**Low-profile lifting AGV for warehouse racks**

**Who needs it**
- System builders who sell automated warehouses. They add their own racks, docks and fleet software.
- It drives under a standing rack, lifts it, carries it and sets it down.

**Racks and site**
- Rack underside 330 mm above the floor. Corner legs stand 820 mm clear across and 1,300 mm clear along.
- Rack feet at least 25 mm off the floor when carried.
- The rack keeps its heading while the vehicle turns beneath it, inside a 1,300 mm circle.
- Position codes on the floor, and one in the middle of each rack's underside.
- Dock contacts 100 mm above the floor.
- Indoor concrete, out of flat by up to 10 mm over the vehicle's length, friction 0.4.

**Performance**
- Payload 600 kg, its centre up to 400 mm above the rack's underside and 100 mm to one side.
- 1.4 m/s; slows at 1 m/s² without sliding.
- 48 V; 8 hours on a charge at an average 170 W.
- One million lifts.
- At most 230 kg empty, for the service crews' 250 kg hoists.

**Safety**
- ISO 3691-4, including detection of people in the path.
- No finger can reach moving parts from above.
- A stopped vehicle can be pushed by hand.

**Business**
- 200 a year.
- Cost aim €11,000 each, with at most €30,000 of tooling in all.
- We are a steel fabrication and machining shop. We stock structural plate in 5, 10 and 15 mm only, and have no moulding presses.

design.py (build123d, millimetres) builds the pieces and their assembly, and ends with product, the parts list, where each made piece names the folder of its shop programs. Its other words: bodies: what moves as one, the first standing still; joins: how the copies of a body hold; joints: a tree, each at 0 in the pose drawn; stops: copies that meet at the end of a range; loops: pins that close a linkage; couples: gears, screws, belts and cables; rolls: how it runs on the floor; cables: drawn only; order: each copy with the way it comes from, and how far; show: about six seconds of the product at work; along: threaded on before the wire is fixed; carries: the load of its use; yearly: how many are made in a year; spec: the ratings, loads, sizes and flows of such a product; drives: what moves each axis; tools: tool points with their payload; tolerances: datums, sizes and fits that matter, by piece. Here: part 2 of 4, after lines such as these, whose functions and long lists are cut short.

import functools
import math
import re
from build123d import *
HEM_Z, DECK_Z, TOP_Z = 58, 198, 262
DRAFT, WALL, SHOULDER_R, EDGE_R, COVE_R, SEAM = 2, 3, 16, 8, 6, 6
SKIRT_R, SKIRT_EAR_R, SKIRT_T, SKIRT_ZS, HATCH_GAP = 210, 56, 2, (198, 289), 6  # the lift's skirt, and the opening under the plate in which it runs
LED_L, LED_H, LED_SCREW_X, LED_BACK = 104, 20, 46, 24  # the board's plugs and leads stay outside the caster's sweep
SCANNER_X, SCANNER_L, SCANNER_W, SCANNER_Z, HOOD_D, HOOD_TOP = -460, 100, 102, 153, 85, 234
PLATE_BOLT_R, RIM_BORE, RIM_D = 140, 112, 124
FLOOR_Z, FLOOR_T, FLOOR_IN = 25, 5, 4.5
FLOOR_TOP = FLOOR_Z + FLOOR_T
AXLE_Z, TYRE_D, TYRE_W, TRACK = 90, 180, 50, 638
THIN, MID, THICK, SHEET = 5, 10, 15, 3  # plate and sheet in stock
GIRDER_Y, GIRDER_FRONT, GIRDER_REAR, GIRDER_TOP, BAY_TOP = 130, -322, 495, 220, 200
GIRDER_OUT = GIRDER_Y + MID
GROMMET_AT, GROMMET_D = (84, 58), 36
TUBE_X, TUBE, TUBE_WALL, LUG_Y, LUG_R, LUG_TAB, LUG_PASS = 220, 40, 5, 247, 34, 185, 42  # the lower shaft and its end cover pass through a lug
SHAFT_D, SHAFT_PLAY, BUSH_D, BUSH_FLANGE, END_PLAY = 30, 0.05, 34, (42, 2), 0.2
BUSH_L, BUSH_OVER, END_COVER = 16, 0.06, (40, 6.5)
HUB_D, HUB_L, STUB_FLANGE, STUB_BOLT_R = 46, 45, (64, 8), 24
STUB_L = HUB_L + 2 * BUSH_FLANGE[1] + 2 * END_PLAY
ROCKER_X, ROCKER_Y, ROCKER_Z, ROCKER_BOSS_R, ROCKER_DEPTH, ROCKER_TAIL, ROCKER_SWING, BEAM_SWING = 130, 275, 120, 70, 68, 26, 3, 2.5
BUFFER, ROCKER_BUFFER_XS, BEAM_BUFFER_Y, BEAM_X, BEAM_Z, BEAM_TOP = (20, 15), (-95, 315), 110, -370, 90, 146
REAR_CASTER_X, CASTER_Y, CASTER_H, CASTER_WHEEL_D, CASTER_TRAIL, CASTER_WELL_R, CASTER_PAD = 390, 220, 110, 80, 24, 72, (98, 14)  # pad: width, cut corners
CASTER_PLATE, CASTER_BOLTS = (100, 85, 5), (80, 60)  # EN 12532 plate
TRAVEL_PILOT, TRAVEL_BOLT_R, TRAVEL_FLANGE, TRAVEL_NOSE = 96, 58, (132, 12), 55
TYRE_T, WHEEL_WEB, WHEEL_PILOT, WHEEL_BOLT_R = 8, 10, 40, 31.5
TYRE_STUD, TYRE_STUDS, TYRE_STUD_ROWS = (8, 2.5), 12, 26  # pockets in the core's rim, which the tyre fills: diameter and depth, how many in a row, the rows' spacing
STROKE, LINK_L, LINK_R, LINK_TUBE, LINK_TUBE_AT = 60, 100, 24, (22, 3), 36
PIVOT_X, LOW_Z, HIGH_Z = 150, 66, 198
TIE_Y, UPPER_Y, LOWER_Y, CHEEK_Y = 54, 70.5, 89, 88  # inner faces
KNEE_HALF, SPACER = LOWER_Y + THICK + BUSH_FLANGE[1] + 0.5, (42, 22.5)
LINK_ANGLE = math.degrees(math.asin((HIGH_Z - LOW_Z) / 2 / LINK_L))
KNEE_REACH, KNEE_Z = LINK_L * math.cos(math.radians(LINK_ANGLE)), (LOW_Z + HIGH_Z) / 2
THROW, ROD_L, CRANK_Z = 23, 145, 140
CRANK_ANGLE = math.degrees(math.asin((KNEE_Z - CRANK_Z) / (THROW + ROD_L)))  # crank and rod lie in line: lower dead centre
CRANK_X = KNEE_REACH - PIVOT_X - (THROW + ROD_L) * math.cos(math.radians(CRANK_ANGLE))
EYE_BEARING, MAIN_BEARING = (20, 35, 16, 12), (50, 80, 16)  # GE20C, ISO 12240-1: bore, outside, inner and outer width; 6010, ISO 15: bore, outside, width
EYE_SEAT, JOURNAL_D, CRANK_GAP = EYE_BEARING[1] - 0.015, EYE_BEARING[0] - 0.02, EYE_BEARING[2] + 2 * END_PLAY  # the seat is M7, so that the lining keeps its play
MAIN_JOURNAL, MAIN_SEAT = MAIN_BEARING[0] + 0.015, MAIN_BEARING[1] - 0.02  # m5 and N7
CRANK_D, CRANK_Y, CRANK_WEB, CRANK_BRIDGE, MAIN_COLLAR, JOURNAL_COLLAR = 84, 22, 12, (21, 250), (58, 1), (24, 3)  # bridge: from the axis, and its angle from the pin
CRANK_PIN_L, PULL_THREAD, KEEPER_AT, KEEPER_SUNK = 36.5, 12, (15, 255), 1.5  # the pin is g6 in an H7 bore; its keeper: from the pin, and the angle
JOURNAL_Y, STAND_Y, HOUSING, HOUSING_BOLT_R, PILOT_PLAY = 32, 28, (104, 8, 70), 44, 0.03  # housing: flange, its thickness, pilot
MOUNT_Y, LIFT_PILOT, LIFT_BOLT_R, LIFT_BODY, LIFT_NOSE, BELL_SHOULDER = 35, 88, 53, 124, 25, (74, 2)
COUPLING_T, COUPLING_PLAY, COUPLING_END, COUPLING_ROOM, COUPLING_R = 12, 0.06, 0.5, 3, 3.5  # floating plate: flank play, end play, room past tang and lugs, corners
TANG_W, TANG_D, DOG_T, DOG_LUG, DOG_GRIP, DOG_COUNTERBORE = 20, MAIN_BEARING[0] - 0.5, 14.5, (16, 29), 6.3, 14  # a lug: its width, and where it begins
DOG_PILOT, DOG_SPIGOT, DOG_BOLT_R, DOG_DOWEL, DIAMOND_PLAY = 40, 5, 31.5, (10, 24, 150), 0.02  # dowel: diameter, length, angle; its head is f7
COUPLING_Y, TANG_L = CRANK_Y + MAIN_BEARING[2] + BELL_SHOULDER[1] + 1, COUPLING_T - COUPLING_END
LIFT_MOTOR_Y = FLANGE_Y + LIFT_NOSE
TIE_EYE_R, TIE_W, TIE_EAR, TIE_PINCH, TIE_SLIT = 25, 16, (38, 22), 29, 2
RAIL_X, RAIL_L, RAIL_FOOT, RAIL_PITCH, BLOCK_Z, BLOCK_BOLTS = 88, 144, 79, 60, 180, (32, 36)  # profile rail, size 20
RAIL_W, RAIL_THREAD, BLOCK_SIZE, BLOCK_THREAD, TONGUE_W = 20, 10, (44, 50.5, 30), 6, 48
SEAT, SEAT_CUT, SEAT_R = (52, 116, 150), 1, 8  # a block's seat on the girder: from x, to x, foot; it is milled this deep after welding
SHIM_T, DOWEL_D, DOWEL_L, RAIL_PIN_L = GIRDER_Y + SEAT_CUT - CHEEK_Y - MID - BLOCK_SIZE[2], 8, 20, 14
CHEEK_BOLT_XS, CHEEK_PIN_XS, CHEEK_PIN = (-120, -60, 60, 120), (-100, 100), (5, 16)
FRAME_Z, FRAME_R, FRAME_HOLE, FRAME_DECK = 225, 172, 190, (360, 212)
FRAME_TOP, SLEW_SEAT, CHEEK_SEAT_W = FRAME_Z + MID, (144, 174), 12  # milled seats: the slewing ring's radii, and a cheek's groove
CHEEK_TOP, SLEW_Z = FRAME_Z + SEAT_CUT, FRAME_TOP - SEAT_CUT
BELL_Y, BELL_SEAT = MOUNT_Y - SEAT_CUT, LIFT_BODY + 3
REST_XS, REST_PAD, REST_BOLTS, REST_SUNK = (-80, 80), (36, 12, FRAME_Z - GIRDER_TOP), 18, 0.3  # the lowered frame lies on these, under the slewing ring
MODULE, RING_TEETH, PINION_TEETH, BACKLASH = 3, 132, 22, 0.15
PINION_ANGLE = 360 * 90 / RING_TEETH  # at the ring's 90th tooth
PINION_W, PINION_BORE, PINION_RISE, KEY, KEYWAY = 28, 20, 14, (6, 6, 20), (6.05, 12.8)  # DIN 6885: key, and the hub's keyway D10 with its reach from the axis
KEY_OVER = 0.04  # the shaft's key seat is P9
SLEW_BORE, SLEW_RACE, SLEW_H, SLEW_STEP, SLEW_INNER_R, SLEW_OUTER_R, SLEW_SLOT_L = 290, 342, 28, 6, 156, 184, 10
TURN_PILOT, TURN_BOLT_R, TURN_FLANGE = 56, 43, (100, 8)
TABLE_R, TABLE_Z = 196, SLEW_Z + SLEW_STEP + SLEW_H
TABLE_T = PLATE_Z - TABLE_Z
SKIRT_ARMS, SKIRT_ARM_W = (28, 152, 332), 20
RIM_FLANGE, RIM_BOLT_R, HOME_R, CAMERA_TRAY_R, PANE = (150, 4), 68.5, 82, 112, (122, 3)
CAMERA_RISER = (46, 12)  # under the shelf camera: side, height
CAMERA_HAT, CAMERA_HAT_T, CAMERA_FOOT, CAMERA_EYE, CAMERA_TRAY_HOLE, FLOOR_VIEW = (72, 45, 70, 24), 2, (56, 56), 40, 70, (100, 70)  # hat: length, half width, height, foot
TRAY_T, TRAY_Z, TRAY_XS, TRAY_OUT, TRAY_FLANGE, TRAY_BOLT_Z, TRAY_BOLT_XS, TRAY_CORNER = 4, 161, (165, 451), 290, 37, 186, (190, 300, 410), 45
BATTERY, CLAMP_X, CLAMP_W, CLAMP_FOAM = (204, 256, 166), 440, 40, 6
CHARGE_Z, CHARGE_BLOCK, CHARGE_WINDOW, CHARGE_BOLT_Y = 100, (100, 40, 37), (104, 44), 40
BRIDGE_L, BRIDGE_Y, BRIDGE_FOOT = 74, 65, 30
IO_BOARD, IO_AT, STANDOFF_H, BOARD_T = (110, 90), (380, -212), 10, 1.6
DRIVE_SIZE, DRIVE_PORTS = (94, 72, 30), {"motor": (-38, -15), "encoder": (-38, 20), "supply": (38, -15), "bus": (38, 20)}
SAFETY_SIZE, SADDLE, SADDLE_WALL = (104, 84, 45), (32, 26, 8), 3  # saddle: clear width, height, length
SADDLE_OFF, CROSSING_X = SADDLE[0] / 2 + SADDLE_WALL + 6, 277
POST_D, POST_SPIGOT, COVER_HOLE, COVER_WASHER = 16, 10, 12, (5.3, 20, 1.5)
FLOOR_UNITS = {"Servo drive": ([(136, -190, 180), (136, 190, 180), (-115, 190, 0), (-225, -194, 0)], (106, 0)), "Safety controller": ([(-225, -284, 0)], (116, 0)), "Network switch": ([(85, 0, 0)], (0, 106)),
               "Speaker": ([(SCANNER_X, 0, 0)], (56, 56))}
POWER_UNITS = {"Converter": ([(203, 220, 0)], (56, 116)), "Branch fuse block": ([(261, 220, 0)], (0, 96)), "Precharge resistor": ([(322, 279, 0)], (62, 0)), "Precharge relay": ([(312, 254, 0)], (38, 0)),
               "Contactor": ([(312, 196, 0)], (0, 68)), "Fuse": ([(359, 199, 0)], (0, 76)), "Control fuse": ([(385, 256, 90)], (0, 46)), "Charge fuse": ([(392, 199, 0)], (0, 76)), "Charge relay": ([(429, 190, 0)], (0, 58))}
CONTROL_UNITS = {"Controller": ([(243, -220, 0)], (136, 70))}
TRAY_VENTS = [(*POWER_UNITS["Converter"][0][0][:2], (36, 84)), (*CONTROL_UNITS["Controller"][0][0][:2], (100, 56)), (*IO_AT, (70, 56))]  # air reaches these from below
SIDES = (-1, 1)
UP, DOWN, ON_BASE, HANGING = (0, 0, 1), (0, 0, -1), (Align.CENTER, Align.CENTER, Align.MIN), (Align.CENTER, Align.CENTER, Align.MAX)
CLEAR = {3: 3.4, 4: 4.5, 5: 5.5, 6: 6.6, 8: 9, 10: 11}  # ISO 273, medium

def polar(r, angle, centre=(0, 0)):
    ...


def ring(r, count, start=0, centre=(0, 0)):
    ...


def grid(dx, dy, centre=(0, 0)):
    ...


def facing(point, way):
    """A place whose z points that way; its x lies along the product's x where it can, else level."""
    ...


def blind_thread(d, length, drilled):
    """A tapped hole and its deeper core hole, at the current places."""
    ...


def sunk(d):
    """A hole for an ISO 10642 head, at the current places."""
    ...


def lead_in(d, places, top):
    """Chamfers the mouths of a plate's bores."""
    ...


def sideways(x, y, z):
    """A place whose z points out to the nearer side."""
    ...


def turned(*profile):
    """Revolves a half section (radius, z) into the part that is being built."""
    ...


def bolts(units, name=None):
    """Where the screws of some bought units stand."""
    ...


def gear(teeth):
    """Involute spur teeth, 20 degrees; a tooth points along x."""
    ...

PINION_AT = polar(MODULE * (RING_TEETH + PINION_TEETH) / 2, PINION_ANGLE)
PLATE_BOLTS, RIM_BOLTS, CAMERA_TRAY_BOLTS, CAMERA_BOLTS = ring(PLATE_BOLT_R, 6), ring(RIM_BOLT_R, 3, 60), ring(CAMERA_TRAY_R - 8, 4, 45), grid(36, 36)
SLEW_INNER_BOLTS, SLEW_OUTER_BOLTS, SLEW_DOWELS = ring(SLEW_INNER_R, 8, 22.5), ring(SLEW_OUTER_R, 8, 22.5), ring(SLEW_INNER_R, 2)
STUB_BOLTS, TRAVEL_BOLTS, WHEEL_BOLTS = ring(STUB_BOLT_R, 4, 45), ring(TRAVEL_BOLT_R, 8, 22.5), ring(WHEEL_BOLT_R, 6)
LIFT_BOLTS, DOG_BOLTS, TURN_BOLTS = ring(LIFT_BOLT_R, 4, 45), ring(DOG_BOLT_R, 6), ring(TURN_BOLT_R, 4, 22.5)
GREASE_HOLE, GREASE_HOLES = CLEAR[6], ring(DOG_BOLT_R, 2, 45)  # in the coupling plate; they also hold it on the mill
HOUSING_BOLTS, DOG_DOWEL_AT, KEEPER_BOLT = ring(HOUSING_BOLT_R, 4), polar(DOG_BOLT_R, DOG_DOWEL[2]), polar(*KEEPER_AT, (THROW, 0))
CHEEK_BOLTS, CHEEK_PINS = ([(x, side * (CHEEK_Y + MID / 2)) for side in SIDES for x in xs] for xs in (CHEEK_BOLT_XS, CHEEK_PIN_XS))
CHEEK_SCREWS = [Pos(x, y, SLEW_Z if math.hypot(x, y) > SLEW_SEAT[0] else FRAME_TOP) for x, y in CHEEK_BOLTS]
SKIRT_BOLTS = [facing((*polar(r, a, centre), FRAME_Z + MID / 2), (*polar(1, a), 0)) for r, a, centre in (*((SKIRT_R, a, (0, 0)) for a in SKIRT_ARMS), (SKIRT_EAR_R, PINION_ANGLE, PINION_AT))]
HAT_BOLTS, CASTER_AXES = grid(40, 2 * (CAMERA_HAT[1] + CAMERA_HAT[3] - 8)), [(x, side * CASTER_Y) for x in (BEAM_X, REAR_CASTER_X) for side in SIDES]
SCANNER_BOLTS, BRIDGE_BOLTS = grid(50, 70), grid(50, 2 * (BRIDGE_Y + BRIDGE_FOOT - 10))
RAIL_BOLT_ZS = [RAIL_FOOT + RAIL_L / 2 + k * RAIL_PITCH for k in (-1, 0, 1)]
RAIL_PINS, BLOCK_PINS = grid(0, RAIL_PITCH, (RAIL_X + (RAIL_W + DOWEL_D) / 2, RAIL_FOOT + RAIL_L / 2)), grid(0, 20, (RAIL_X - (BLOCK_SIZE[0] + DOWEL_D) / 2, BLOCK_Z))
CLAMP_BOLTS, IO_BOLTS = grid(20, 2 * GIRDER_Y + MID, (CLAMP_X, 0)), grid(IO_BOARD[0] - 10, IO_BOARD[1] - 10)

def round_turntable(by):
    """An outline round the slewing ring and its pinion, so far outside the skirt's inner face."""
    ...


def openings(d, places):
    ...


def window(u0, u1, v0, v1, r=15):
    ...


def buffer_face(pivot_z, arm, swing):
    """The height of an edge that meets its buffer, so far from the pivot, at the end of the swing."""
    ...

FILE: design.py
def make_front_beam():
    under, pad_top = buffer_face(BEAM_Z, BEAM_BUFFER_Y, BEAM_SWING), CASTER_H + MID
    half = [(BEAM_BUFFER_Y + 14, under), (CASTER_Y - 48, pad_top), (ROCKER_Y - 8, pad_top), (ROCKER_Y - 8, pad_top + 22), (60, BEAM_TOP)]
    with BuildPart() as p:
        with BuildSketch() as s:
            Polygon(*half, *((-y, z) for y, z in half[::-1]), align=None)
            fillet(s.vertices().filter_by(lambda v: abs(v.Y - pad_top - 22) < 0.01), 10)
            openings(HUB_D + 0.3, [(0, BEAM_Z)])
            window(-120, -50, 72, 122)
            window(50, 120, 72, 122)
        extrude(amount=THICK)
    return p.part


def make_pivot_hub():
    r, bore = HUB_D / 2, BUSH_D / 2
    with BuildPart() as p:
        turned((bore + 0.5, 0), (r - 0.5, 0), (r, 0.5), (r, HUB_L - 0.5), (r - 0.5, HUB_L), (bore + 0.5, HUB_L), (bore, HUB_L - 0.5), (bore, 0.5))
    return p.part


def make_caster_pad():
    """The caster's axis is at the origin; +y points to the nearer side."""
    with BuildPart() as p:
        with BuildSketch() as s:
            with Locations((0, ROCKER_Y - CASTER_Y)):
                Rectangle(CASTER_PLATE[0], CASTER_PAD[0], align=(Align.CENTER, Align.MAX))
            chamfer(s.vertices().group_by(Axis.Y)[-1], CASTER_PAD[1])  # the lights pass here
            openings(8, grid(*CASTER_BOLTS))
        extrude(amount=MID)
    return p.part


def make_gusset():
    with BuildPart() as p:
        with BuildSketch():
            Polygon((0, 0), (70, 0), (70, 6), (10, 16), (0, 16), align=None)
        extrude(amount=MID)
    return p.part


def make_stub_axle():
    """Spigot, flange and journal; z = 0 is the face that is bolted on."""
    r, rim, t = (SHAFT_D - SHAFT_PLAY) / 2, STUB_FLANGE[0] / 2, STUB_FLANGE[1]
    with BuildPart() as p:
        turned((0, -8), (r - 0.5, -8), (r, -7.5), (r, 0), (rim, 0), (rim, t - 0.5), (rim - 0.5, t), (r, t), (r, t + STUB_L - 1), (r - 1, t + STUB_L), (0, t + STUB_L))
        with Locations((0, 0, t + STUB_L)):
            blind_thread(8, 18, 22)
        with Locations(*((x, y, t) for x, y in STUB_BOLTS)):
            sunk(5)
    return p.part


def make_end_cover():
    """Keeps a shaft, a hub or the pinion in its place."""
    r, t = END_COVER[0] / 2, END_COVER[1]
    with BuildPart() as p:
        turned((CLEAR[8] / 2, 0), (r, 0), (r, t - 0.5), (r - 0.5, t), (1.12 * 8, t), (CLEAR[8] / 2, t - 1.12 * 8 + CLEAR[8] / 2))
    return p.part


TYRE_MIDDLE = TRACK / 2 - ROCKER_Y - TRAVEL_NOSE
STUD_PLACES = [facing((*polar(TYRE_D / 2 - TYRE_T, a), TYRE_MIDDLE + row * TYRE_STUD_ROWS / 2), (*polar(1, a), 0))
               for row in SIDES for a in (360 * (k + row / 4) / TYRE_STUDS for k in range(TYRE_STUDS))]


def make_wheel_core():
    """z = 0 is the face on the reducer's flange."""
    r, inner, outer = TYRE_D / 2 - TYRE_T, TYRE_MIDDLE - TYRE_W / 2, TYRE_MIDDLE + TYRE_W / 2
    with BuildPart() as p:
        turned((WHEEL_PILOT / 2 + 0.5, 0), (r - 11, 0), (r - 8, -3), (r - 8, inner), (r, inner), (r, outer), (r - 8, outer), (r - 8, WHEEL_WEB + 3), (r - 11, WHEEL_WEB), (WHEEL_PILOT / 2, WHEEL_WEB), (WHEEL_PILOT / 2, 0.5))
        with Locations(*((x, y, WHEEL_WEB) for x, y in WHEEL_BOLTS)):
            Hole(CLEAR[6] / 2)
        with Locations(*((x, y, WHEEL_WEB) for x, y in ring(WHEEL_BOLT_R, 2, 90))):  # jacking threads
            Hole(6 / 2)
        with Locations(*STUD_PLACES):
            Hole(TYRE_STUD[0] / 2, TYRE_STUD[1])
    return p.part


def make_tyre():
    """Polyurethane, moulded on the blasted and primed core, in whose coordinates it is drawn. Its 24 studs alone pass the peak's 1.5 kN at 1.2 MPa."""
    r, middle = TYRE_D / 2, TYRE_MIDDLE
    with BuildPart() as p:
        with BuildSketch(Plane.XZ) as s:
            Polygon((r - TYRE_T, middle - TYRE_W / 2), (r - 0.3, middle - TYRE_W / 2), (r, middle), (r - 0.3, middle + TYRE_W / 2), (r - TYRE_T, middle + TYRE_W / 2), align=None)
            fillet(s.vertices().group_by(Axis.X)[1], 3)
        revolve(axis=Axis.Z)
        with Locations(*STUD_PLACES):
            Cylinder(TYRE_STUD[0] / 2, 2 * TYRE_STUD[1])
    return p.part


# ================================================================ lift
def make_link_plate():
    with BuildPart() as p:
        with BuildSketch():
            with Locations((LINK_L / 2, 0)):
                SlotCenterToCenter(LINK_L, 2 * LINK_R)
            openings(BUSH_D, [(0, 0), (LINK_L, 0)])
            openings(LINK_TUBE[0] + 0.3, [(LINK_TUBE_AT, 0)])
        extrude(amount=THICK)
        lead_in(BUSH_D, [(0, 0), (LINK_L, 0)], THICK)
    return p.part


def link_tube(y):
    with BuildPart(mode=Mode.PRIVATE) as p:
        Cylinder(LINK_TUBE[0] / 2, 2 * (y + THICK - 4))
        Hole(LINK_TUBE[0] / 2 - LINK_TUBE[1])
    return p.part


def make_lower_link_tube():
    return link_tube(LOWER_Y)


def make_upper_link_tube():
    return link_tube(UPPER_Y)


def shaft(half):
    r = (SHAFT_D - SHAFT_PLAY) / 2
    with BuildPart(mode=Mode.PRIVATE) as p:
        turned((0, -half), (r - 1, -half), (r, 1 - half), (r, half - 1), (r - 1, half), (0, half))
        with Locations(facing((0, 0, half), UP), facing((0, 0, -half), DOWN)):
            blind_thread(8, 18, 22)
    return p.part


LOWER_HALF, UPPER_HALF = GIRDER_OUT + END_PLAY, CHEEK_Y + MID + END_PLAY


def make_lower_shaft():
    return shaft(LOWER_HALF)


def make_knee_shaft():
    return shaft(KNEE_HALF)


def make_upper_shaft():
    return shaft(UPPER_HALF)


def make_spacer():
    """A boss on a girder's inner face, reamed with it; its chamfer leads the lower link in."""
    r, bore, length = SPACER[0] / 2, SHAFT_D / 2, SPACER[1]
    with BuildPart() as p:
        turned((bore, 0), (r, 0), (r, length - 2), (r - 2, length), (bore + 1, length), (bore, length - 1))
    return p.part


def make_tie_rod():
    """Clamped to both knee shafts by slit eyes."""
    with BuildPart() as p:
        with BuildSketch():
            Rectangle(2 * PIVOT_X, TIE_W)
            with Locations(*grid(2 * PIVOT_X + TIE_EAR[0], 0)):
                RectangleRounded(*TIE_EAR, 3)
            with Locations(*grid(2 * PIVOT_X, 0)):
                Circle(TIE_EYE_R)
            openings(SHAFT_D, grid(2 * PIVOT_X, 0))
            with Locations(*grid(2 * PIVOT_X + TIE_EAR[0] + 10, 0)):
                Rectangle(TIE_EAR[0], TIE_SLIT, mode=Mode.SUBTRACT)
        extrude(amount=THICK)
        with Locations(*(facing((side * (PIVOT_X + TIE_PINCH), -TIE_EAR[1] / 2, THICK / 2), (0, -1, 0)) for side in SIDES)):
            Hole(CLEAR[6] / 2, TIE_EAR[1] / 2)
            Hole(6 / 2, TIE_EAR[1])
        lead_in(SHAFT_D, grid(2 * PIVOT_X, 0), THICK)
    return p.part


def make_connecting_rod():
    with BuildPart() as p:
        with BuildSketch():
            Rectangle(ROD_L, 26, align=(Align.MIN, Align.CENTER))
            with Locations((0, 0), (ROD_L, 0)):
                Circle(27)
            openings(EYE_SEAT, [(0, 0)])
            openings(BUSH_D, [(ROD_L, 0)])
        extrude(amount=THICK)
        lead_in(EYE_SEAT, [(0, 0)], THICK)
        lead_in(BUSH_D, [(ROD_L, 0)], THICK)
    return p.part


CRANK_FACE, CRANK_TIP, TANG_ROOT = CRANK_Y + CRANK_GAP / 2 + CRANK_WEB, CRANK_Y + JOURNAL_Y + EYE_BEARING[2] / 2 + 1, COUPLING_Y - COUPLING_END - CRANK_Y
PIN_DEPTH = KEEPER_SUNK + CRANK_PIN_L + 2 * END_PLAY


def crank_blank():
    """Tang, main journal, drum and far journal, as turned."""
    tang, main, r, journal, end, seat = TANG_D / 2, MAIN_JOURNAL / 2, CRANK_D / 2, JOURNAL_D / 2, -TANG_ROOT - TANG_L, -MAIN_BEARING[2]
    (near, near_t), (far, far_t) = ((d / 2, t) for d, t in (MAIN_COLLAR, JOURNAL_COLLAR))
    with BuildPart(mode=Mode.PRIVATE) as p:
        turned((0, end), (tang - 0.5, end), (tang, end + 0.5), (tang, seat - 1), (main, seat), (main, 0), (near, 0), (near, near_t), (r, near_t), (r, CRANK_FACE),
               (far, CRANK_FACE), (far, CRANK_FACE + far_t), (journal, CRANK_FACE + far_t), (journal, CRANK_TIP - 1), (journal - 1, CRANK_TIP), (0, CRANK_TIP))
    return p.part


def make_crank():
    """Two journals, two webs and the bridge between them, beside the rod's way, in one piece; z = 0 is the main bearing's shoulder."""
    with BuildPart() as p:
        add(crank_blank())
        with Locations(Rot(0, 0, CRANK_BRIDGE[1]) * Pos(CRANK_BRIDGE[0], 0, CRANK_Y)):
            Box(CRANK_D, 2 * CRANK_D, CRANK_GAP, align=(Align.MAX, Align.CENTER, Align.CENTER), mode=Mode.SUBTRACT)
        with Locations(*((x, y, -TANG_ROOT) for x, y in grid(0, TANG_W + TANG_D))):
            Box(CRANK_D, TANG_D, TANG_L, align=HANGING, mode=Mode.SUBTRACT)
        with Locations((THROW, 0, CRANK_FACE)):
            Hole(EYE_BEARING[0] / 2, PIN_DEPTH)
        with Locations((*KEEPER_BOLT, CRANK_FACE)):
            CounterBoreHole(5 / 2, COVER_WASHER[1] / 2 + 0.5, KEEPER_SUNK, CRANK_WEB)
    return p.part


def make_crank_pin():
    """Slides in by hand, and a washer over its end keeps it. An M8 screw in either end pulls it; the bore between them lets the air out."""
    r = JOURNAL_D / 2
    with BuildPart() as p:
        turned((0, 0), (r - 0.5, 0), (r, 0.5), (r, CRANK_PIN_L - 0.5), (r - 0.5, CRANK_PIN_L), (0, CRANK_PIN_L))
        with Locations(facing((0, 0, CRANK_PIN_L), UP), facing((0, 0, 0), DOWN)):
            blind_thread(8, PULL_THREAD, CRANK_PIN_L / 2 + 1)
    return p.part


def make_coupling_plate():
    """Floats between crank and gearmotor: it slides along the crank's tang, and across it on the dog's lugs."""
    notch = DOG_LUG[1] - COUPLING_ROOM
    with BuildPart() as p:
        with BuildSketch():
            Circle(CRANK_D / 2)
            RectangleRounded(TANG_D + 2 * COUPLING_ROOM, TANG_W + COUPLING_PLAY, COUPLING_R, mode=Mode.SUBTRACT)
            with Locations(*grid(0, 2 * notch + CRANK_D / 2)):
                RectangleRounded(DOG_LUG[0] + COUPLING_PLAY, CRANK_D / 2, COUPLING_R, mode=Mode.SUBTRACT)
            openings(GREASE_HOLE, GREASE_HOLES)
        extrude(amount=COUPLING_T)
    return p.part


def dog_blank():
    pilot, r, top = DOG_PILOT / 2 - 0.01, CRANK_D / 2, DOG_T + TANG_L
    with BuildPart(mode=Mode.PRIVATE) as p:
        turned((0, -DOG_SPIGOT), (pilot - 0.5, -DOG_SPIGOT), (pilot, 0.5 - DOG_SPIGOT), (pilot, 0), (r, 0), (r, top - 0.5), (r - 0.5, top), (0, top))
    return p.part


def make_drive_dog():
    """Two lugs on a disc; z = 0 is the face on the reducer's flange."""
    with BuildPart() as p:
        add(dog_blank())
        with BuildSketch(Plane.XY.offset(DOG_T)):
            Circle(CRANK_D)
            with Locations(*grid(0, 2 * DOG_LUG[1] + CRANK_D / 2)):
                Rectangle(DOG_LUG[0], CRANK_D / 2, mode=Mode.SUBTRACT)
        extrude(amount=TANG_L, mode=Mode.SUBTRACT)
        with Locations(*((x, y, DOG_T) for x, y in DOG_BOLTS)):
            CounterBoreHole(CLEAR[8] / 2, DOG_COUNTERBORE / 2, DOG_T - DOG_GRIP)
        with Locations(DOG_DOWEL_AT):
            Hole(DOG_DOWEL[0] / 2)
    return p.part


def make_bell_housing():
    """Its nose holds the crank's main bearing in the motor mount; its far end centres the gearmotor, round the coupling. z = 0 lies on the mount's seat."""
    mouth, end, nose, r, seat, bore = CRANK_Y - BELL_Y, LIFT_MOTOR_Y - BELL_Y, (LIFT_PILOT - PILOT_PLAY) / 2, LIFT_BODY / 2, MAIN_SEAT / 2, LIFT_PILOT / 2
    shoulder, (d, t) = mouth + MAIN_BEARING[2], BELL_SHOULDER
    with BuildPart() as p:
        turned((seat + 0.5, mouth), (nose - 0.5, mouth), (nose, mouth + 0.5), (nose, 0), (r, 0), (r, end - 0.5), (r - 0.5, end), (bore + 0.5, end), (bore, end - 0.5),
               (bore, shoulder + t), (d / 2, shoulder + t), (d / 2, shoulder), (seat, shoulder), (seat, mouth + 0.5))
        with Locations(*LIFT_BOLTS):
            Hole(CLEAR[10] / 2)
    return p.part


def make_bearing_housing():
    """Its pilot centres it in the stand; it slides off the journal, and frees the crank pin. z = 0 is the face that is bolted on."""
    (flange, t, _), nose, seat = HOUSING, (HOUSING[2] - PILOT_PLAY) / 2, EYE_SEAT / 2
    shoulder = JOURNAL_Y + EYE_BEARING[3] / 2 - STAND_Y - MID
    mouth = shoulder - EYE_BEARING[3]
    with BuildPart() as p:
        turned((seat + 0.5, mouth), (nose - 0.5, mouth), (nose, mouth + 0.5), (nose, 0), (flange / 2, 0), (flange / 2, t - 0.5), (flange / 2 - 0.5, t),
               (seat - 2.5, t), (seat - 2.5, shoulder), (seat, shoulder), (seat, mouth + 0.5))
        with Locations(*HOUSING_BOLTS):
            Hole(CLEAR[8] / 2)
    return p.part


def make_rest_pad():
    """Faced so that the empty frame just lies on it at the crank's dead centre. The linkage has 0.4 of play, so that the pads take the load and its
    shocks, and the crank can't jam against them. Only the middle size is drawn"""
    with BuildPart() as p:
        Box(*REST_PAD, align=ON_BASE)
        with Locations(*((x, y, REST_PAD[2]) for x, y in grid(REST_BOLTS, 0))):
            CounterSinkHole(CLEAR[4] / 2, 1.12 * 4 + REST_SUNK, counter_sink_angle=90)
    return p.part


def make_frame_plate():
    """It is screwed to the cheeks, so that no weld pulls the milled seats of slewing ring and rails."""
    with BuildPart() as p:
        with BuildSketch():
            Circle(FRAME_R)
            RectangleRounded(*FRAME_DECK, 15)
            with Locations(*(Rot(0, 0, a) * Pos(SKIRT_R - 20, 0) for a in SKIRT_ARMS)):
                Rectangle(60, SKIRT_ARM_W)
            add(round_turntable(0), mode=Mode.INTERSECT)
            with Locations(Rot(0, 0, PINION_ANGLE) * Pos(math.hypot(*PINION_AT) - 40, 0)):
                SlotCenterToCenter(80, 2 * SKIRT_EAR_R)
            openings(FRAME_HOLE, [(0, 0)])
            openings(TURN_PILOT, [PINION_AT])
            openings(8, SLEW_INNER_BOLTS)
            openings(DOWEL_D, SLEW_DOWELS[:1])
            with Locations(SLEW_DOWELS[1]):  # one dowel places the ring, the other only clocks it
                SlotOverall(SLEW_SLOT_L, DOWEL_D + SHAFT_PLAY, mode=Mode.SUBTRACT)
            openings(6, [(PINION_AT[0] + x, PINION_AT[1] + y) for x, y in TURN_BOLTS])
            openings(5, CAMERA_TRAY_BOLTS)
            openings(CHEEK_PIN[0], CHEEK_PINS)
        extrude(amount=MID)
        with BuildSketch(Plane.XY.offset(MID)):
            Circle(SLEW_SEAT[1])
            Circle(SLEW_SEAT[0], mode=Mode.SUBTRACT)
        extrude(amount=-SEAT_CUT, mode=Mode.SUBTRACT)
        with Locations(*grid(0, 2 * CHEEK_Y + MID)):
            Box(2 * SKIRT_R, CHEEK_SEAT_W, SEAT_CUT, align=ON_BASE, mode=Mode.SUBTRACT)
        with Locations(*(Pos(0, 0, -FRAME_Z) * place for place in CHEEK_SCREWS)):
            sunk(5)
        with Locations(*(Pos(0, 0, -FRAME_Z) * place for place in SKIRT_BOLTS)):
            blind_thread(4, 9, 12)
        lead_in(TURN_PILOT, [PINION_AT], MID)
    return p.part


def make_cheek():
    """Hangs under the frame plate; carries both upper shafts, and a rail on its tongue. Both faces and the top edge are milled."""
    under, end, fore, aft = HIGH_Z - 14, PIVOT_X + 26, RAIL_X - TONGUE_W / 2, RAIL_X + TONGUE_W / 2
    half = [(end, CHEEK_TOP), (end, HIGH_Z - 26), (PIVOT_X - 20, HIGH_Z - 26), (PIVOT_X - 32, under)]
    with BuildPart() as p:
        with BuildSketch() as s:
            Polygon(*((-x, z) for x, z in half), (fore - 12, under), (fore, under - 20), (fore, RAIL_FOOT), (aft, RAIL_FOOT), (aft, HIGH_Z - 36), *half[2::-1], align=None)
            fillet(s.vertices().filter_by(lambda v: abs(abs(v.X) - end) < 0.01 and v.Y < HIGH_Z), 20)
            openings(SHAFT_D, [(side * PIVOT_X, HIGH_Z) for side in SIDES])
            openings(CLEAR[6], [(RAIL_X, z) for z in RAIL_BOLT_ZS])
            openings(DOWEL_D, RAIL_PINS)
        extrude(amount=MID)
        with Locations(*(facing((x, CHEEK_TOP, MID / 2), (0, 1, 0)) for x in CHEEK_BOLT_XS)):
            blind_thread(5, 14, 17)
        with Locations(*(facing((x, CHEEK_TOP, MID / 2), (0, 1, 0)) for x in CHEEK_PIN_XS)):
            Hole(CHEEK_PIN[0] / 2, CHEEK_PIN[1] / 2 + 2)
        lead_in(SHAFT_D, [(side * PIVOT_X, HIGH_Z) for side in SIDES], MID)
    return p.part


def make_block_shim():
    """Hangs on its block's dowels. Picked in steps of 0.05 to the widths measured between the seats and over the blocks; only the middle size is drawn"""
    fore, aft = SEAT[0] + 2 - RAIL_X, BLOCK_SIZE[0] / 2
    with BuildPart() as p:
        with BuildSketch():
            with Locations(((fore + aft) / 2, 0)):
                RectangleRounded(aft - fore, BLOCK_SIZE[1], 3)
            openings(CLEAR[5], grid(*BLOCK_BOLTS))
            openings(DOWEL_D + 0.3, [(x - RAIL_X, z - BLOCK_Z) for x, z in BLOCK_PINS])
        extrude(amount=SHIM_T)
    return p.part


# ================================================================ turntable
def make_pinion():
    with BuildPart() as p:
        extrude(gear(PINION_TEETH), amount=PINION_W, dir=UP)
        Hole(PINION_BORE / 2)
        with BuildSketch():
            Rectangle(KEYWAY[1], KEYWAY[0], align=(Align.MIN, Align.CENTER))
        extrude(amount=PINION_W, mode=Mode.SUBTRACT)
    return p.part


def make_skirt():
    """A rolled band that rides on the lift frame. It hides gears and frame, and never leaves the covers' opening, so that no finger gets in."""
    with BuildPart() as p:
        with BuildSketch(Plane.XY.offset(SKIRT_ZS[0])):
            add(round_turntable(SKIRT_T))
            add(round_turntable(0), mode=Mode.SUBTRACT)
        extrude(amount=SKIRT_ZS[1] - SKIRT_ZS[0], dir=UP)
        with Locations(*SKIRT_BOLTS):
            Cylinder(CLEAR[5] / 2, 4 * SKIRT_T, mode=Mode.SUBTRACT)
    return p.part


def make_turntable_ring():
    with BuildPart() as p:
        Cylinder(TABLE_R, TABLE_T, align=ON_BASE)
        with Locations((0, 0, TABLE_T)):
            CounterBoreHole(RIM_BORE / 2, RIM_FLANGE[0] / 2, RIM_FLANGE[1])
            Hole(PANE[0] / 2 + 0.5, RIM_FLANGE[1] + PANE[1] + 0.5)
        with BuildSketch():
            with Locations(*ring(PLATE_BOLT_R - 15, 6, 30)):
                Circle(33)
        extrude(amount=TABLE_T, mode=Mode.SUBTRACT)
        with Locations(*((x, y, TABLE_T) for x, y in SLEW_OUTER_BOLTS)):
            sunk(8)
        for d, places in ((6, PLATE_BOLTS), (4, RIM_BOLTS), (5, [(HOME_R, 0)])):
            with Locations(*places):
                Hole(d / 2)
        lead_in(RIM_FLANGE[0], [(0, 0)], TABLE_T)
    return p.part


def make_camera_window():
    """Bedded in silicone under the rim, it keeps dirt out of the plate's bore."""
    with BuildPart() as p:
        Cylinder(PANE[0] / 2, PANE[1], align=ON_BASE)
    return p.part


def make_camera_tray():
    """Lies over the frame plate's opening inside the slewing bearing, and doesn't turn; the shelf camera hangs under it."""
    with BuildPart() as p:
        with BuildSketch():
            Circle(CAMERA_TRAY_R)
            openings(CAMERA_TRAY_HOLE, [(0, 0)])
            openings(CLEAR[5], CAMERA_TRAY_BOLTS)
            openings(4, HAT_BOLTS)
            openings(12, [(HOME_R, 0)])  # M12 x 1
        extrude(amount=SHEET)
    return p.part

# ================================================================ sheet work and posts
def tray_base(side):
    """A tray's shelf in the flat, from the girder's face out."""
    (x0, x1), c = TRAY_XS, TRAY_CORNER
    with BuildSketch(mode=Mode.PRIVATE) as s:
        Polygon(*[(x, side * y) for x, y in ((x0, GIRDER_OUT), (x1, GIRDER_OUT), (x1, TRAY_OUT - c), (x1 - c, TRAY_OUT), (x0, TRAY_OUT))][::side], align=None)
        openings(4, bolts(POWER_UNITS if side > 0 else CONTROL_UNITS))
        if side < 0:
            openings(4.2, [(IO_AT[0] + x, IO_AT[1] + y) for x, y in IO_BOLTS])
        for x, y, size in TRAY_VENTS:
            if y * side > 0:
                with Locations((x, y)):
                    RectangleRounded(*size, 10, mode=Mode.SUBTRACT)
    return s.sketch


def tray(side):
    with BuildPart(mode=Mode.PRIVATE) as p:
        with BuildSketch(Plane.YZ.offset(TRAY_XS[0])) as s:
            Polygon(*[(side * (GIRDER_OUT + y), z) for y, z in ((0, 0), (2 * TRAY_T, 0), (2 * TRAY_T, TRAY_T), (TRAY_T, TRAY_T), (TRAY_T, TRAY_FLANGE), (0, TRAY_FLANGE))][::side], align=None)
        extrude(amount=TRAY_XS[1] - TRAY_XS[0], dir=(1, 0, 0))
        extrude(tray_base(side), amount=TRAY_T, dir=UP)
        for y, z, r in ((TRAY_T, TRAY_T, TRAY_T), (0, 0, 2 * TRAY_T)):
            fillet(p.edges().filter_by(Axis.X).sort_by_distance((sum(TRAY_XS) / 2, side * (GIRDER_OUT + y), z))[0], r)
        with Locations(*(sideways(x, side * (GIRDER_OUT + TRAY_T), TRAY_BOLT_Z - TRAY_Z) for x in TRAY_BOLT_XS)):
            Hole(CLEAR[5] / 2, TRAY_T)
    return p.part


def make_control_tray():
    return tray(-1)


def make_power_tray():
    return tray(1)


def hat(length, half_w, h, foot, t):
    """A bent hat section along x that stands on z = 0."""
    half = [(half_w - t, h - t), (half_w - t, 0), (half_w + foot, 0), (half_w + foot, t), (half_w, t), (half_w, h)]
    with BuildPart(mode=Mode.PRIVATE) as p:
        with BuildSketch(Plane.YZ) as s:
            Polygon(*half, *((-y, z) for y, z in half[::-1]), align=None)
            for corners, r in (((half[0], half[4]), t), ((half[1], half[5]), 2 * t)):
                fillet(s.vertices().filter_by(lambda v: any(math.dist((abs(v.X), v.Y), c) < 0.01 for c in corners)), r)
        extrude(amount=length / 2, both=True)
    return p.part


def make_scanner_bracket():
    """Stands over the speaker."""
    with BuildPart() as p:
        add(hat(BRIDGE_L, BRIDGE_Y, SCANNER_Z - FLOOR_TOP, BRIDGE_FOOT, SHEET))
        with Locations(*SCANNER_BOLTS, *BRIDGE_BOLTS):
            Hole(CLEAR[5] / 2)
        Hole(11)
    return p.part


def make_camera_bracket():
    """One stands on the floor plate with the floor camera on it; the other hangs under the tray with the shelf camera in it."""
    with BuildPart() as p:
        add(hat(*CAMERA_HAT, CAMERA_HAT_T))
        for d, places in ((CLEAR[4], HAT_BOLTS), (4, grid(*CAMERA_FOOT)), (CLEAR[3], CAMERA_BOLTS), (CAMERA_EYE, [(0, 0)])):
            with Locations(*places):
                Hole(d / 2)
    return p.part


def make_camera_riser():
    """Lifts the shelf camera in its bracket to its reading distance under the rack."""
    with BuildPart() as p:
        with BuildSketch():
            RectangleRounded(CAMERA_RISER[0], CAMERA_RISER[0], 3)
            openings(CLEAR[3], CAMERA_BOLTS)
        extrude(amount=CAMERA_RISER[1])
    return p.part


def make_battery_clamp():
    with BuildPart() as p:
        with BuildSketch():
            RectangleRounded(CLAMP_W, 2 * GIRDER_OUT + 6, 5)
            openings(CLEAR[5], [(x - CLAMP_X, y) for x, y in CLAMP_BOLTS])
        extrude(amount=THIN)
        with Locations(facing((0, 0, 0), DOWN)):
            sunk(5)
    return p.part


def post(foot):
    """Its spigot stands through the cover, so that the screw clamps metal."""
    length, r, spigot = TOP_Z - foot, POST_D / 2, POST_SPIGOT / 2
    with BuildPart(mode=Mode.PRIVATE) as p:
        turned((0, 0), (r - 0.5, 0), (r, 0.5), (r, length - WALL - 0.5), (r - 0.5, length - WALL), (spigot, length - WALL), (spigot, length - 0.5), (spigot - 0.5, length), (0, length))
        with Locations(facing((0, 0, length), UP), facing((0, 0, 0), DOWN)):
            blind_thread(5, 14, 17)
    return p.part


def make_long_post():
    return post(FLOOR_TOP)


def make_short_post():
    return post(BAY_TOP + THIN)


def bare_board(size, holes):
    with BuildPart(mode=Mode.PRIVATE) as p:
        with BuildSketch():
            RectangleRounded(*size, 2)
            openings(3.2, holes)
        extrude(amount=BOARD_T)
    return p.part


def make_io_board():
    return bare_board(IO_BOARD, IO_BOLTS)


def make_led_board():
    return bare_board((LED_L, LED_H), grid(2 * LED_SCREW_X, 0))


# ================================================================ bought units, drawn by their outsides unless they stand through a cover
def servo(frame, z0, length, plug_way):
    """A square servo motor with brake and encoder cap, from z0 down, and its two plugs."""
    with BuildSketch(Plane.XY.offset(z0), mode=Mode.PRIVATE) as body:
        Rectangle(frame, frame)
        chamfer(body.vertices(), frame / 8)
    extrude(body.sketch, amount=length - 24, dir=DOWN)
    with Locations((0, 0, z0)):
        Box(frame, frame, 10, align=HANGING)
        Cylinder(frame / 2 - 3, length, align=HANGING)
    with Locations(*(facing((*polar(frame / 2 - 1, plug_way), z), (*polar(1, plug_way), 0)) for z in servo_plugs(z0))):
        Cylinder(9, 15, align=ON_BASE)


def servo_plugs(z0):
    """Heights of the power and of the encoder plug."""
    return z0 - 52, z0 - 76


def make_travel_gearmotor():
    """z = 0 is the face that lies on the rocker."""
    with BuildPart() as p:
        turned((0, -30), (48, -30), (50, -28), (50, -TRAVEL_FLANGE[1]), (TRAVEL_FLANGE[0] / 2, -TRAVEL_FLANGE[1]), (TRAVEL_FLANGE[0] / 2, 0), (TRAVEL_PILOT / 2 - 0.02, 0),
               (TRAVEL_PILOT / 2 - 0.02, 41), (TRAVEL_PILOT / 2 - 1, 42), (35, 42), (35, 6), (0, 6))
        with Locations(*TRAVEL_BOLTS):
            Hole(CLEAR[8] / 2)
        servo(80, -30, 130, 90)
    return p.part


def make_travel_output():
    with BuildPart() as p:
        turned((0, 6.1), (34.97, 6.1), (34.97, 42.2), (42, 42.2), (42, TRAVEL_NOSE), (WHEEL_PILOT / 2 - 0.02, TRAVEL_NOSE), (WHEEL_PILOT / 2 - 0.02, TRAVEL_NOSE + 6), (WHEEL_PILOT / 2 - 1, TRAVEL_NOSE + 7), (0, TRAVEL_NOSE + 7))
        with Locations(*((x, y, TRAVEL_NOSE) for x, y in WHEEL_BOLTS)):
            Hole(6 / 2, 12)
    return p.part


def make_lift_gearmotor():
    """z = 0 is the face that lies on the bell housing."""
    with BuildPart() as p:
        turned((0, -118), (46, -118), (48, -116), (48, -74), (LIFT_BODY / 2 - 4, -70), (LIFT_BODY / 2, -66), (LIFT_BODY / 2, 0), (LIFT_PILOT / 2 - 0.02, 0), (LIFT_PILOT / 2 - 0.02, 13), (LIFT_PILOT / 2 - 1, 14), (40, 14), (40, -30), (0, -30))
        with Locations(*LIFT_BOLTS):
            Hole(10 / 2, 20)
        servo(80, -118, 130, 0)
    return p.part


def make_lift_output():
    with BuildPart() as p:
        turned((0, -29.9), (39.97, -29.9), (39.97, LIFT_NOSE), (DOG_PILOT / 2, LIFT_NOSE), (DOG_PILOT / 2, LIFT_NOSE - 6), (0, LIFT_NOSE - 6))
        with Locations(*((x, y, LIFT_NOSE) for x, y in DOG_BOLTS)):
            Hole(8 / 2, 16)
        with Locations((*DOG_DOWEL_AT, LIFT_NOSE)):
            Hole(DOG_DOWEL[0] / 2, DOG_DOWEL[1] / 2 + 1)
    return p.part


def make_turn_gearmotor():
    """z = 0 is the face that lies under the frame plate."""
    with BuildPart() as p:
        turned((0, -46), (36, -46), (36, -TURN_FLANGE[1]), (TURN_FLANGE[0] / 2, -TURN_FLANGE[1]), (TURN_FLANGE[0] / 2, 0), (TURN_PILOT / 2 - 0.02, 0), (TURN_PILOT / 2 - 0.02, 7), (TURN_PILOT / 2 - 1, 8), (15, 8), (15, -20), (0, -20))
        with Locations(*TURN_BOLTS):
            Hole(CLEAR[6] / 2)
        servo(60, -46, 124, 180)
    return p.part


TURN_TIP = PINION_RISE + PINION_W - END_PLAY


def make_turn_output():
    with BuildPart() as p:
        turned((0, -19.9), (14.97, -19.9), (14.97, PINION_RISE), (PINION_BORE / 2 - 0.01, PINION_RISE), (PINION_BORE / 2 - 0.01, TURN_TIP - 0.5), (PINION_BORE / 2 - 0.5, TURN_TIP), (0, TURN_TIP))
        with Locations((0, 0, TURN_TIP)):
            Hole(8 / 2, 18)
        with BuildSketch(Plane(key_place())):
            SlotOverall(KEY[2], KEY[0] - KEY_OVER, rotation=90)
        extrude(amount=KEY[1], mode=Mode.SUBTRACT)
    return p.part


def key_place():
    return facing((PINION_BORE / 2 - 3.5, 0, PINION_RISE + PINION_W / 2), (1, 0, 0))


def make_key():
    with BuildPart(mode=Mode.PRIVATE) as p:
        with BuildSketch():
            SlotOverall(KEY[2], KEY[0], rotation=90)
        extrude(amount=KEY[1])
    return p.part


def make_slewing_inner_ring():
    r, race, mid = SLEW_BORE / 2, SLEW_RACE / 2 - 0.05, (SLEW_H + SLEW_STEP) / 2
    with BuildPart() as p:
        turned((r, 0), (race, 0), (race, mid - 5), (race + 5, mid), (race, mid + 5), (race, SLEW_H), (r, SLEW_H))
        with Locations(*((x, y, SLEW_H) for x, y in SLEW_INNER_BOLTS)):
            CounterBoreHole(CLEAR[8] / 2, 7, 12)
        with Locations(*SLEW_DOWELS):
            Hole(DOWEL_D / 2)
    return p.part


def make_slewing_gear_ring():
    race, mid, top = SLEW_RACE / 2, (SLEW_H + SLEW_STEP) / 2, SLEW_STEP + SLEW_H
    with BuildPart() as p:
        extrude(Pos(0, 0, SLEW_STEP) * gear(RING_TEETH), amount=SLEW_H, dir=UP)
        with BuildPart(mode=Mode.SUBTRACT):
            turned((0, 0), (race, 0), (race, mid - 5), (race + 5, mid), (race, mid + 5), (race, top), (0, top))
            with Locations(*((x, y, top) for x, y in SLEW_OUTER_BOLTS)):
                Cylinder(8 / 2, 18, align=HANGING)
    return p.part


RAIL_SECTION = [(10, 0), (10, 6), (8, 8), (8, 11), (10, 13), (10, 16), (8.5, 17.5)]


def make_rail():
    """Tapped from below; it runs along y and stands on z = 0."""
    with BuildPart() as p:
        with BuildSketch(Plane.XZ):
            Polygon(*RAIL_SECTION, *((-x, z) for x, z in RAIL_SECTION[::-1]), align=None)
        extrude(amount=RAIL_L / 2, both=True)
        with Locations(*(facing((0, k * RAIL_PITCH, 0), DOWN) for k in (-1, 0, 1))):
            Hole(6 / 2, RAIL_THREAD)
    return p.part


def make_rail_block():
    width, length, height = BLOCK_SIZE
    with BuildPart() as p:
        with Locations((0, 0, height)):
            Box(width, length, height - 4.6, align=HANGING)
        with Locations((0, 0, height - 1)):
            Box(width - 1, 77.5, height - 5.6, align=HANGING)
        with BuildSketch(Plane.XZ):
            Polygon(*RAIL_SECTION, *((-x, z) for x, z in RAIL_SECTION[::-1]), align=None)
            offset(amount=0.03, kind=Kind.INTERSECTION)
        extrude(amount=50, both=True, mode=Mode.SUBTRACT)
        with Locations(*((x, y, height) for x, y in grid(*BLOCK_BOLTS))):
            Hole(5 / 2, BLOCK_THREAD)
    return p.part


def make_bush():
    """Wrapped flanged bush, ISO 3547; z = 0 is under the flange."""
    end = BUSH_FLANGE[1] - BUSH_L
    with BuildPart() as p:
        turned((SHAFT_D / 2, end), (BUSH_D / 2 - 0.4, end), ((BUSH_D + BUSH_OVER) / 2, end + 1), ((BUSH_D + BUSH_OVER) / 2, 0), (BUSH_FLANGE[0] / 2, 0), (BUSH_FLANGE[0] / 2, BUSH_FLANGE[1]), (SHAFT_D / 2, BUSH_FLANGE[1]))
    return p.part


def make_eye_inner_ring():
    with BuildPart() as p:
        Sphere(14.5)
        Cylinder(20, EYE_BEARING[2], mode=Mode.INTERSECT)
        Hole(EYE_BEARING[0] / 2)
    return p.part


def make_eye_outer_ring():
    with BuildPart() as p:
        Cylinder(EYE_BEARING[1] / 2, EYE_BEARING[3])
        Sphere(14.53, mode=Mode.SUBTRACT)
    return p.part


def make_main_inner_ring():
    return sleeve(MAIN_BEARING[0], 59.5, MAIN_BEARING[2])


def make_main_outer_ring():
    """With its balls and seals"""
    return sleeve(59.56, *MAIN_BEARING[1:])


def make_caster_plate():
    """z = 0 is the floor, for the plate and the fork of a caster."""
    with BuildPart() as p:
        with BuildSketch(Plane.XY.offset(CASTER_H)):
            RectangleRounded(*CASTER_PLATE[:2], 8)
            openings(CLEAR[8], grid(*CASTER_BOLTS))
        extrude(amount=-CASTER_PLATE[2])
        turned(*((r, CASTER_H - drop) for r, drop in ((0, 25), (15, 25), (15, 21.1), (10, 21.1), (10, 13), (33, 13), (36, 10), (36, 1), (0, 1))))
    return p.part


def make_caster_fork():
    axle = (CASTER_TRAIL, CASTER_WHEEL_D / 2)
    with BuildPart() as p:
        turned(*((r, CASTER_H - drop) for r, drop in ((10.03, 21), (36, 21), (36, 16), (33, 13.05), (10.03, 13.05))))
        with BuildSketch(Plane.XZ.offset(20), Plane.XZ.offset(-23)):
            Polygon((-24, CASTER_H - 19), (axle[0] - 11, axle[1] - 6), (axle[0] + 12, axle[1]), (25, CASTER_H - 19), align=None)
            with Locations(axle):
                Circle(12.5)
        extrude(amount=3)
        with Locations((axle[0], 0, axle[1])):
            Cylinder(6, 50, rotation=(90, 0, 0))
    return p.part


def make_caster_wheels():
    """Twin wheels on one sleeve, about z."""
    r = CASTER_WHEEL_D / 2
    half = [(6.03, 19.8), (10, 19.8), (10, 18), (r - 10, 18), (r - 9, 19), (r - 2, 19), (r, 17), (r, 3), (r - 2, 1), (10, 1)]
    with BuildPart() as p:
        turned(*((x, -z) for x, z in half), *half[::-1])
    return p.part


def make_buffer():
    with BuildPart() as p:
        turned((0, -FLOOR_T), (3, -FLOOR_T), (3, 0), (BUFFER[0] / 2, 0), (BUFFER[0] / 2, BUFFER[1]), (0, BUFFER[1]))
    return p.part


def make_grommet():
    r = GROMMET_D / 2
    with BuildPart() as p:
        turned((r - 3, -2), (r - 0.5, -2), (r + 0.8, 0), (r, 0), (r, MID), (r + 2, MID), (r + 1, MID + 2), (r - 3, MID + 2))
    return p.part


def make_saddle():
    """A loop that holds cables which run along x; its screw is at the origin, beside it."""
    (width, height, length), t = SADDLE, SADDLE_WALL
    with BuildPart() as p:
        with BuildSketch(Plane.YZ):
            with Locations((SADDLE_OFF, t + height / 2)):
                RectangleRounded(width + 2 * t, height + 2 * t, 2)
                RectangleRounded(width, height, 2, mode=Mode.SUBTRACT)
        extrude(amount=length / 2, both=True)
        with Locations((0, 1.5)):
            Box(length, 13, 4, align=ON_BASE)
        Hole(CLEAR[4] / 2)
    return p.part


def make_proximity_sensor():
    """M12 x 1; it senses at z = 0, and its plug points to +z."""
    with BuildPart() as p:
        turned((0, 0), (5.2, 0), (5.2, 1), (6, 1), (6, 46), (5, 46), (5, 54), (0, 54))
    return p.part


def cased(size, spacing, plugs=(), foot=4, ribs=0):
    """A box on a foot that takes its screws; plugs: (x, y, length, width) on its top."""
    length, width, height = size
    with BuildPart(mode=Mode.PRIVATE) as p:
        with BuildSketch():
            RectangleRounded(max(length, spacing[0] + 10), max(width, spacing[1] + 10), 2)
            openings(CLEAR[4], grid(*spacing))
        extrude(amount=foot)
        with BuildSketch():
            RectangleRounded(length, width, 3)
        extrude(amount=height)
        for x, y, dx, dy in plugs:
            with Locations((x, y, height)):
                Box(dx, dy, PLUG_H, align=ON_BASE)
        if ribs:
            with Locations((0, 0, height)), GridLocations(7, 0, ribs, 1):
                Box(2.5, width * 0.5, 5, align=ON_BASE)
    return p.part


PLUG_H = 8


def make_servo_drive():
    return cased(DRIVE_SIZE, FLOOR_UNITS["Servo drive"][1], [(x, y, 12, 32 if y < 0 else 20) for x, y in DRIVE_PORTS.values()], ribs=8)


def make_safety_controller():
    return cased(SAFETY_SIZE, FLOOR_UNITS["Safety controller"][1], [(side * 42, 0, 12, 76) for side in SIDES])


def make_network_switch():
    return cased((56, 94, 26), FLOOR_UNITS["Network switch"][1], [(0, y, 14, 15) for y in (-34, -17, 0, 17, 34)])


def make_floor_camera():
    """It looks down through its foot."""
    with BuildPart() as p:
        add(cased((46, 46, 48), CAMERA_FOOT))
        with Locations(facing((23, 0, 24), (1, 0, 0))):
            Cylinder(6, PLUG_H, align=ON_BASE)
    return p.part


def make_speaker():
    with BuildPart() as p:
        with BuildSketch():
            RectangleRounded(68, 68, 6)
            openings(CLEAR[4], grid(*FLOOR_UNITS["Speaker"][1]))
        extrude(amount=4)
        turned((0, 4), (31, 4), (20, 18), (20, 30), (0, 30))
    return p.part


def make_converter():
    return cased((70, 104, 36), POWER_UNITS["Converter"][1], [(0, -42, 40, 12), (0, 42, 40, 12)], ribs=9)


def make_branch_fuse_block():
    return cased((36, 84, 30), POWER_UNITS["Branch fuse block"][1], [(0, y, 28, 10) for y in (-32, -16, 0, 16, 32)])


def make_precharge_resistor():
    return cased((50, 16, 14), POWER_UNITS["Precharge resistor"][1], [(-20, 0, 3, 3), (20, 0, 3, 3)])


def make_precharge_relay():
    return cased((26, 24, 26), POWER_UNITS["Precharge relay"][1], [(0, 0, 22, 20)])


def make_charge_relay():
    return cased((32, 46, 36), POWER_UNITS["Charge relay"][1], [(0, y, 12, 12) for y in (-16, 0, 16)])


def make_contactor():
    with BuildPart() as p:
        with BuildSketch():
            SlotOverall(80, 20, rotation=90)
            openings(CLEAR[4], grid(*POWER_UNITS["Contactor"][1]))
        extrude(amount=4)
        Cylinder(27, 50, align=ON_BASE)
        with Locations((-13, 0, 50), (13, 0, 50)):
            Cylinder(6, PLUG_H, align=ON_BASE)
    return p.part


def make_fuse():
    return cased((28, 64, 24), POWER_UNITS["Fuse"][1], [(0, -22, 12, 12), (0, 22, 12, 12)])


def make_control_fuse():
    return cased((14, 36, 18), POWER_UNITS["Control fuse"][1], [(0, -12, 7, 7), (0, 12, 7, 7)])


def make_controller():
    with BuildPart() as p:
        add(cased((124, 100, 46), CONTROL_UNITS["Controller"][1], [(x, 40, 16, 14) for x in (-45, -15, 15, 45)], ribs=15))
        with Locations((-50, -40, 46), (50, -40, 46)):  # radio aerials
            Cylinder(4, 36, align=ON_BASE)
    return p.part


def make_battery():
    length, width, height = BATTERY
    with BuildPart() as p:
        Box(length, width, height, align=ON_BASE)
        fillet(p.edges().filter_by(Axis.Z), 6)
        with BuildSketch(Plane.YZ.offset(-8)):  # handle, over the centre of mass
            with Locations((0, height)):
                RectangleRounded(130, 56, 12)
                RectangleRounded(110, 40, 6, mode=Mode.SUBTRACT)
        extrude(amount=16)
        with Locations((-62, 70, height), (-62, 20, height), (-62, -70, height)):  # power, charge and signal sockets
            Box(36, 24, 14, align=ON_BASE)
    return p.part


def make_clamp_foam():
    """Drawn as cut; the clamp squeezes it by a third."""
    with BuildPart() as p:
        Box(CLAMP_W - 4, BATTERY[1] - 20, CLAMP_FOAM, align=ON_BASE)
    return p.part


def make_charging_contacts():
    length, height, depth = CHARGE_BLOCK
    with BuildPart() as p:
        Box(length, height, depth - 2, align=ON_BASE)
        for x, width in ((-23, 20), (0, 10), (23, 20)):  # minus, pilot, plus
            with Locations((x, 0, depth - 2)):
                Box(width, 30, 2, align=ON_BASE)
        with Locations(*((side * CHARGE_BOLT_Y, 0, depth - 2) for side in SIDES)):
            CounterBoreHole(CLEAR[5] / 2, 5, depth - 2 - 7)
    return p.part


def make_shelf_camera():
    with BuildPart() as p:
        Box(46, 46, 24, align=ON_BASE)
        turned((0, 24), (22, 24), (22, 33), (13, 33), (12, 30), (9, 30), (9, 36), (0, 36))  # lens in its ring light
        with Locations(facing((23, 0, 13), (1, 0, 0))):
            Cylinder(6, PLUG_H, align=ON_BASE)
        with Locations(*(facing((x, y, 0), DOWN) for x, y in CAMERA_BOLTS)):
            Hole(3 / 2, 8)
    return p.part


def make_stop_button():
    """IEC 60947-5-1, 22 mm; z = 0 is the panel's face."""
    with BuildPart() as p:
        turned((0, -38), (10, -38), (10, -14), (11, -14), (11, 0), (14.5, 0), (14.5, 3), (13, 5), (9, 5), (9, 10), (14, 11), (14, 17), (12, 20), (7, 21.5), (0, 22))
    return p.part


def make_main_switch():
    with BuildPart() as p:
        turned((0, -38), (10, -38), (10, -14), (11, -14), (11, 0), (14.5, 0), (14.5, 3), (13, 5), (0, 5))
        with Locations((0, 0, 5)):
            Box(6, 22, 10, align=ON_BASE)
    return p.part


def make_charging_socket():
    """With its cap on."""
    with BuildPart() as p:
        turned((0, -38), (10, -38), (10, -14), (11, -14), (11, 0), (14.5, 0), (14.5, 3), (13, 3), (13, 12), (12, 13), (0, 13))
    return p.part


def make_lit_button():
    with BuildPart() as p:
        turned((0, -32), (8, -32), (8, -14), (9.5, -14), (9.5, 0), (11, 0), (11, 1), (10, 2), (8, 2), (8, 1.2), (6, 1.2), (6, 2), (0, 2))
    return p.part


def nut(d, flats, height):
    with BuildPart(mode=Mode.PRIVATE) as p:
        with BuildSketch():
            RegularPolygon(flats / 2, 6, major_radius=False)
            Circle(d / 2, mode=Mode.SUBTRACT)
        extrude(amount=height)
    return p.part


def sleeve(bore, d, height):
    with BuildPart(mode=Mode.PRIVATE) as p:
        turned((bore / 2, 0), (d / 2, 0), (d / 2, height), (bore / 2, height))
    return p.part


def dowel(d, length):
    with BuildPart(mode=Mode.PRIVATE) as p:
        Cylinder(d / 2, length, align=ON_BASE)
        chamfer(p.edges().filter_by(GeomType.CIRCLE), d / 10)
    return p.part


def make_dog_dowel():
    """Its lower half, in the reducer's flange, is a diamond whose lands point along y: it passes the torque, and leaves the centring to the pilot."""
    d, length, _ = DOG_DOWEL
    with BuildPart() as p:
        add(dowel(d, length))
        with BuildSketch():
            Circle(d)
            Polygon((0.42 * d, 0), (0, 0.8 * d), (-0.42 * d, 0), (0, -0.8 * d), align=None, mode=Mode.SUBTRACT)
        extrude(amount=length / 2, mode=Mode.SUBTRACT)
        add(sleeve(d - DIAMOND_PLAY, 2 * d, length / 2), mode=Mode.SUBTRACT)
    return p.part


@functools.cache
def screw(name):
    """A standard screw by its catalogue name, such as ISO4762 M6x20."""
    kind, size = name.split()
    d, length = (float(v) for v in size.lstrip("M").split("x"))
    r, lead = d / 2, min(0.12 * d, 0.6)
    if kind == "ISO4017":
        with BuildPart(mode=Mode.PRIVATE) as p:
            turned((0, -length), (r - lead, -length), (r, lead - length), (r, 0), (0, 0))
            with BuildSketch():
                RegularPolygon(0.8 * d, 6, major_radius=False)
            extrude(amount=0.7 * d)
        return p.part
    if kind == "ISO4762":
        wide = {3: 5.5, 4: 7, 5: 8.5, 6: 10, 8: 13, 10: 16}[d] / 2
        head, key = [(r, 0), (wide, 0), (wide, 0.9 * d), (0.9 * wide, d), (0, d)], 0.8 * d
    elif kind == "ISO10642":
        head, key = [(r, -0.62 * d), (1.12 * d, 0), (0, 0)], 0.62 * d
    elif kind == "ISO7380":
        head, key = [(r, 0), (0.95 * d, 0), (0.95 * d, 0.08 * d), (0.75 * d, 0.34 * d), (0.42 * d, 0.55 * d), (0, 0.55 * d)], 0.6 * d
    else:
        head, key, lead = [(r, 0), (0.95 * d, 0), (0.95 * d, 0.45 * d), (0.62 * d, 0.83 * d), (0, 0.83 * d)], 0.6 * d, 0.4 * d
    with BuildPart(mode=Mode.PRIVATE) as p:
        turned((0, -length), (r - lead, -length), (r, lead * (2 if kind == "TAPPING" else 1) - length), *head)
        with BuildSketch(Plane.XY.offset(head[-1][1])):
            RegularPolygon(key / 2, 6, major_radius=False)
        extrude(amount=-0.4 * d, mode=Mode.SUBTRACT)
    return p.part


# ================================================================ where the copies stand; left before right, front before rear
def on(places, points, z=0, way=UP):
    """Places at some points of each of some other places."""
    return [place * facing((x, y, z), way) for place in places for x, y in points]


HERE = [Location()]
FRONT_KNEE, REAR_KNEE = KNEE_REACH - PIVOT_X, KNEE_REACH + PIVOT_X
LINKS = [(side * PIVOT_X, z, y, angle) for z, y, angle in ((LOW_Z, LOWER_Y, LINK_ANGLE), (HIGH_Z, UPPER_Y, -LINK_ANGLE)) for side in SIDES]  # lower front, lower rear, upper front, upper rear
SHAFTS = [(x, z, half) for xs, z, half in (((-PIVOT_X, PIVOT_X), LOW_Z, LOWER_HALF), ((FRONT_KNEE, REAR_KNEE), KNEE_Z, KNEE_HALF), ((-PIVOT_X, PIVOT_X), HIGH_Z, UPPER_HALF)) for x in xs]
PIN = polar(THROW, CRANK_ANGLE, (CRANK_X, CRANK_Z))
STUBS = [*(sideways(ROCKER_X, side * LUG_Y, ROCKER_Z) for side in SIDES), facing((GIRDER_FRONT - MID, 0, BEAM_Z), (-1, 0, 0))]
HUBS = [stub * Pos(0, 0, STUB_FLANGE[1] + END_PLAY + BUSH_FLANGE[1]) for stub in STUBS]
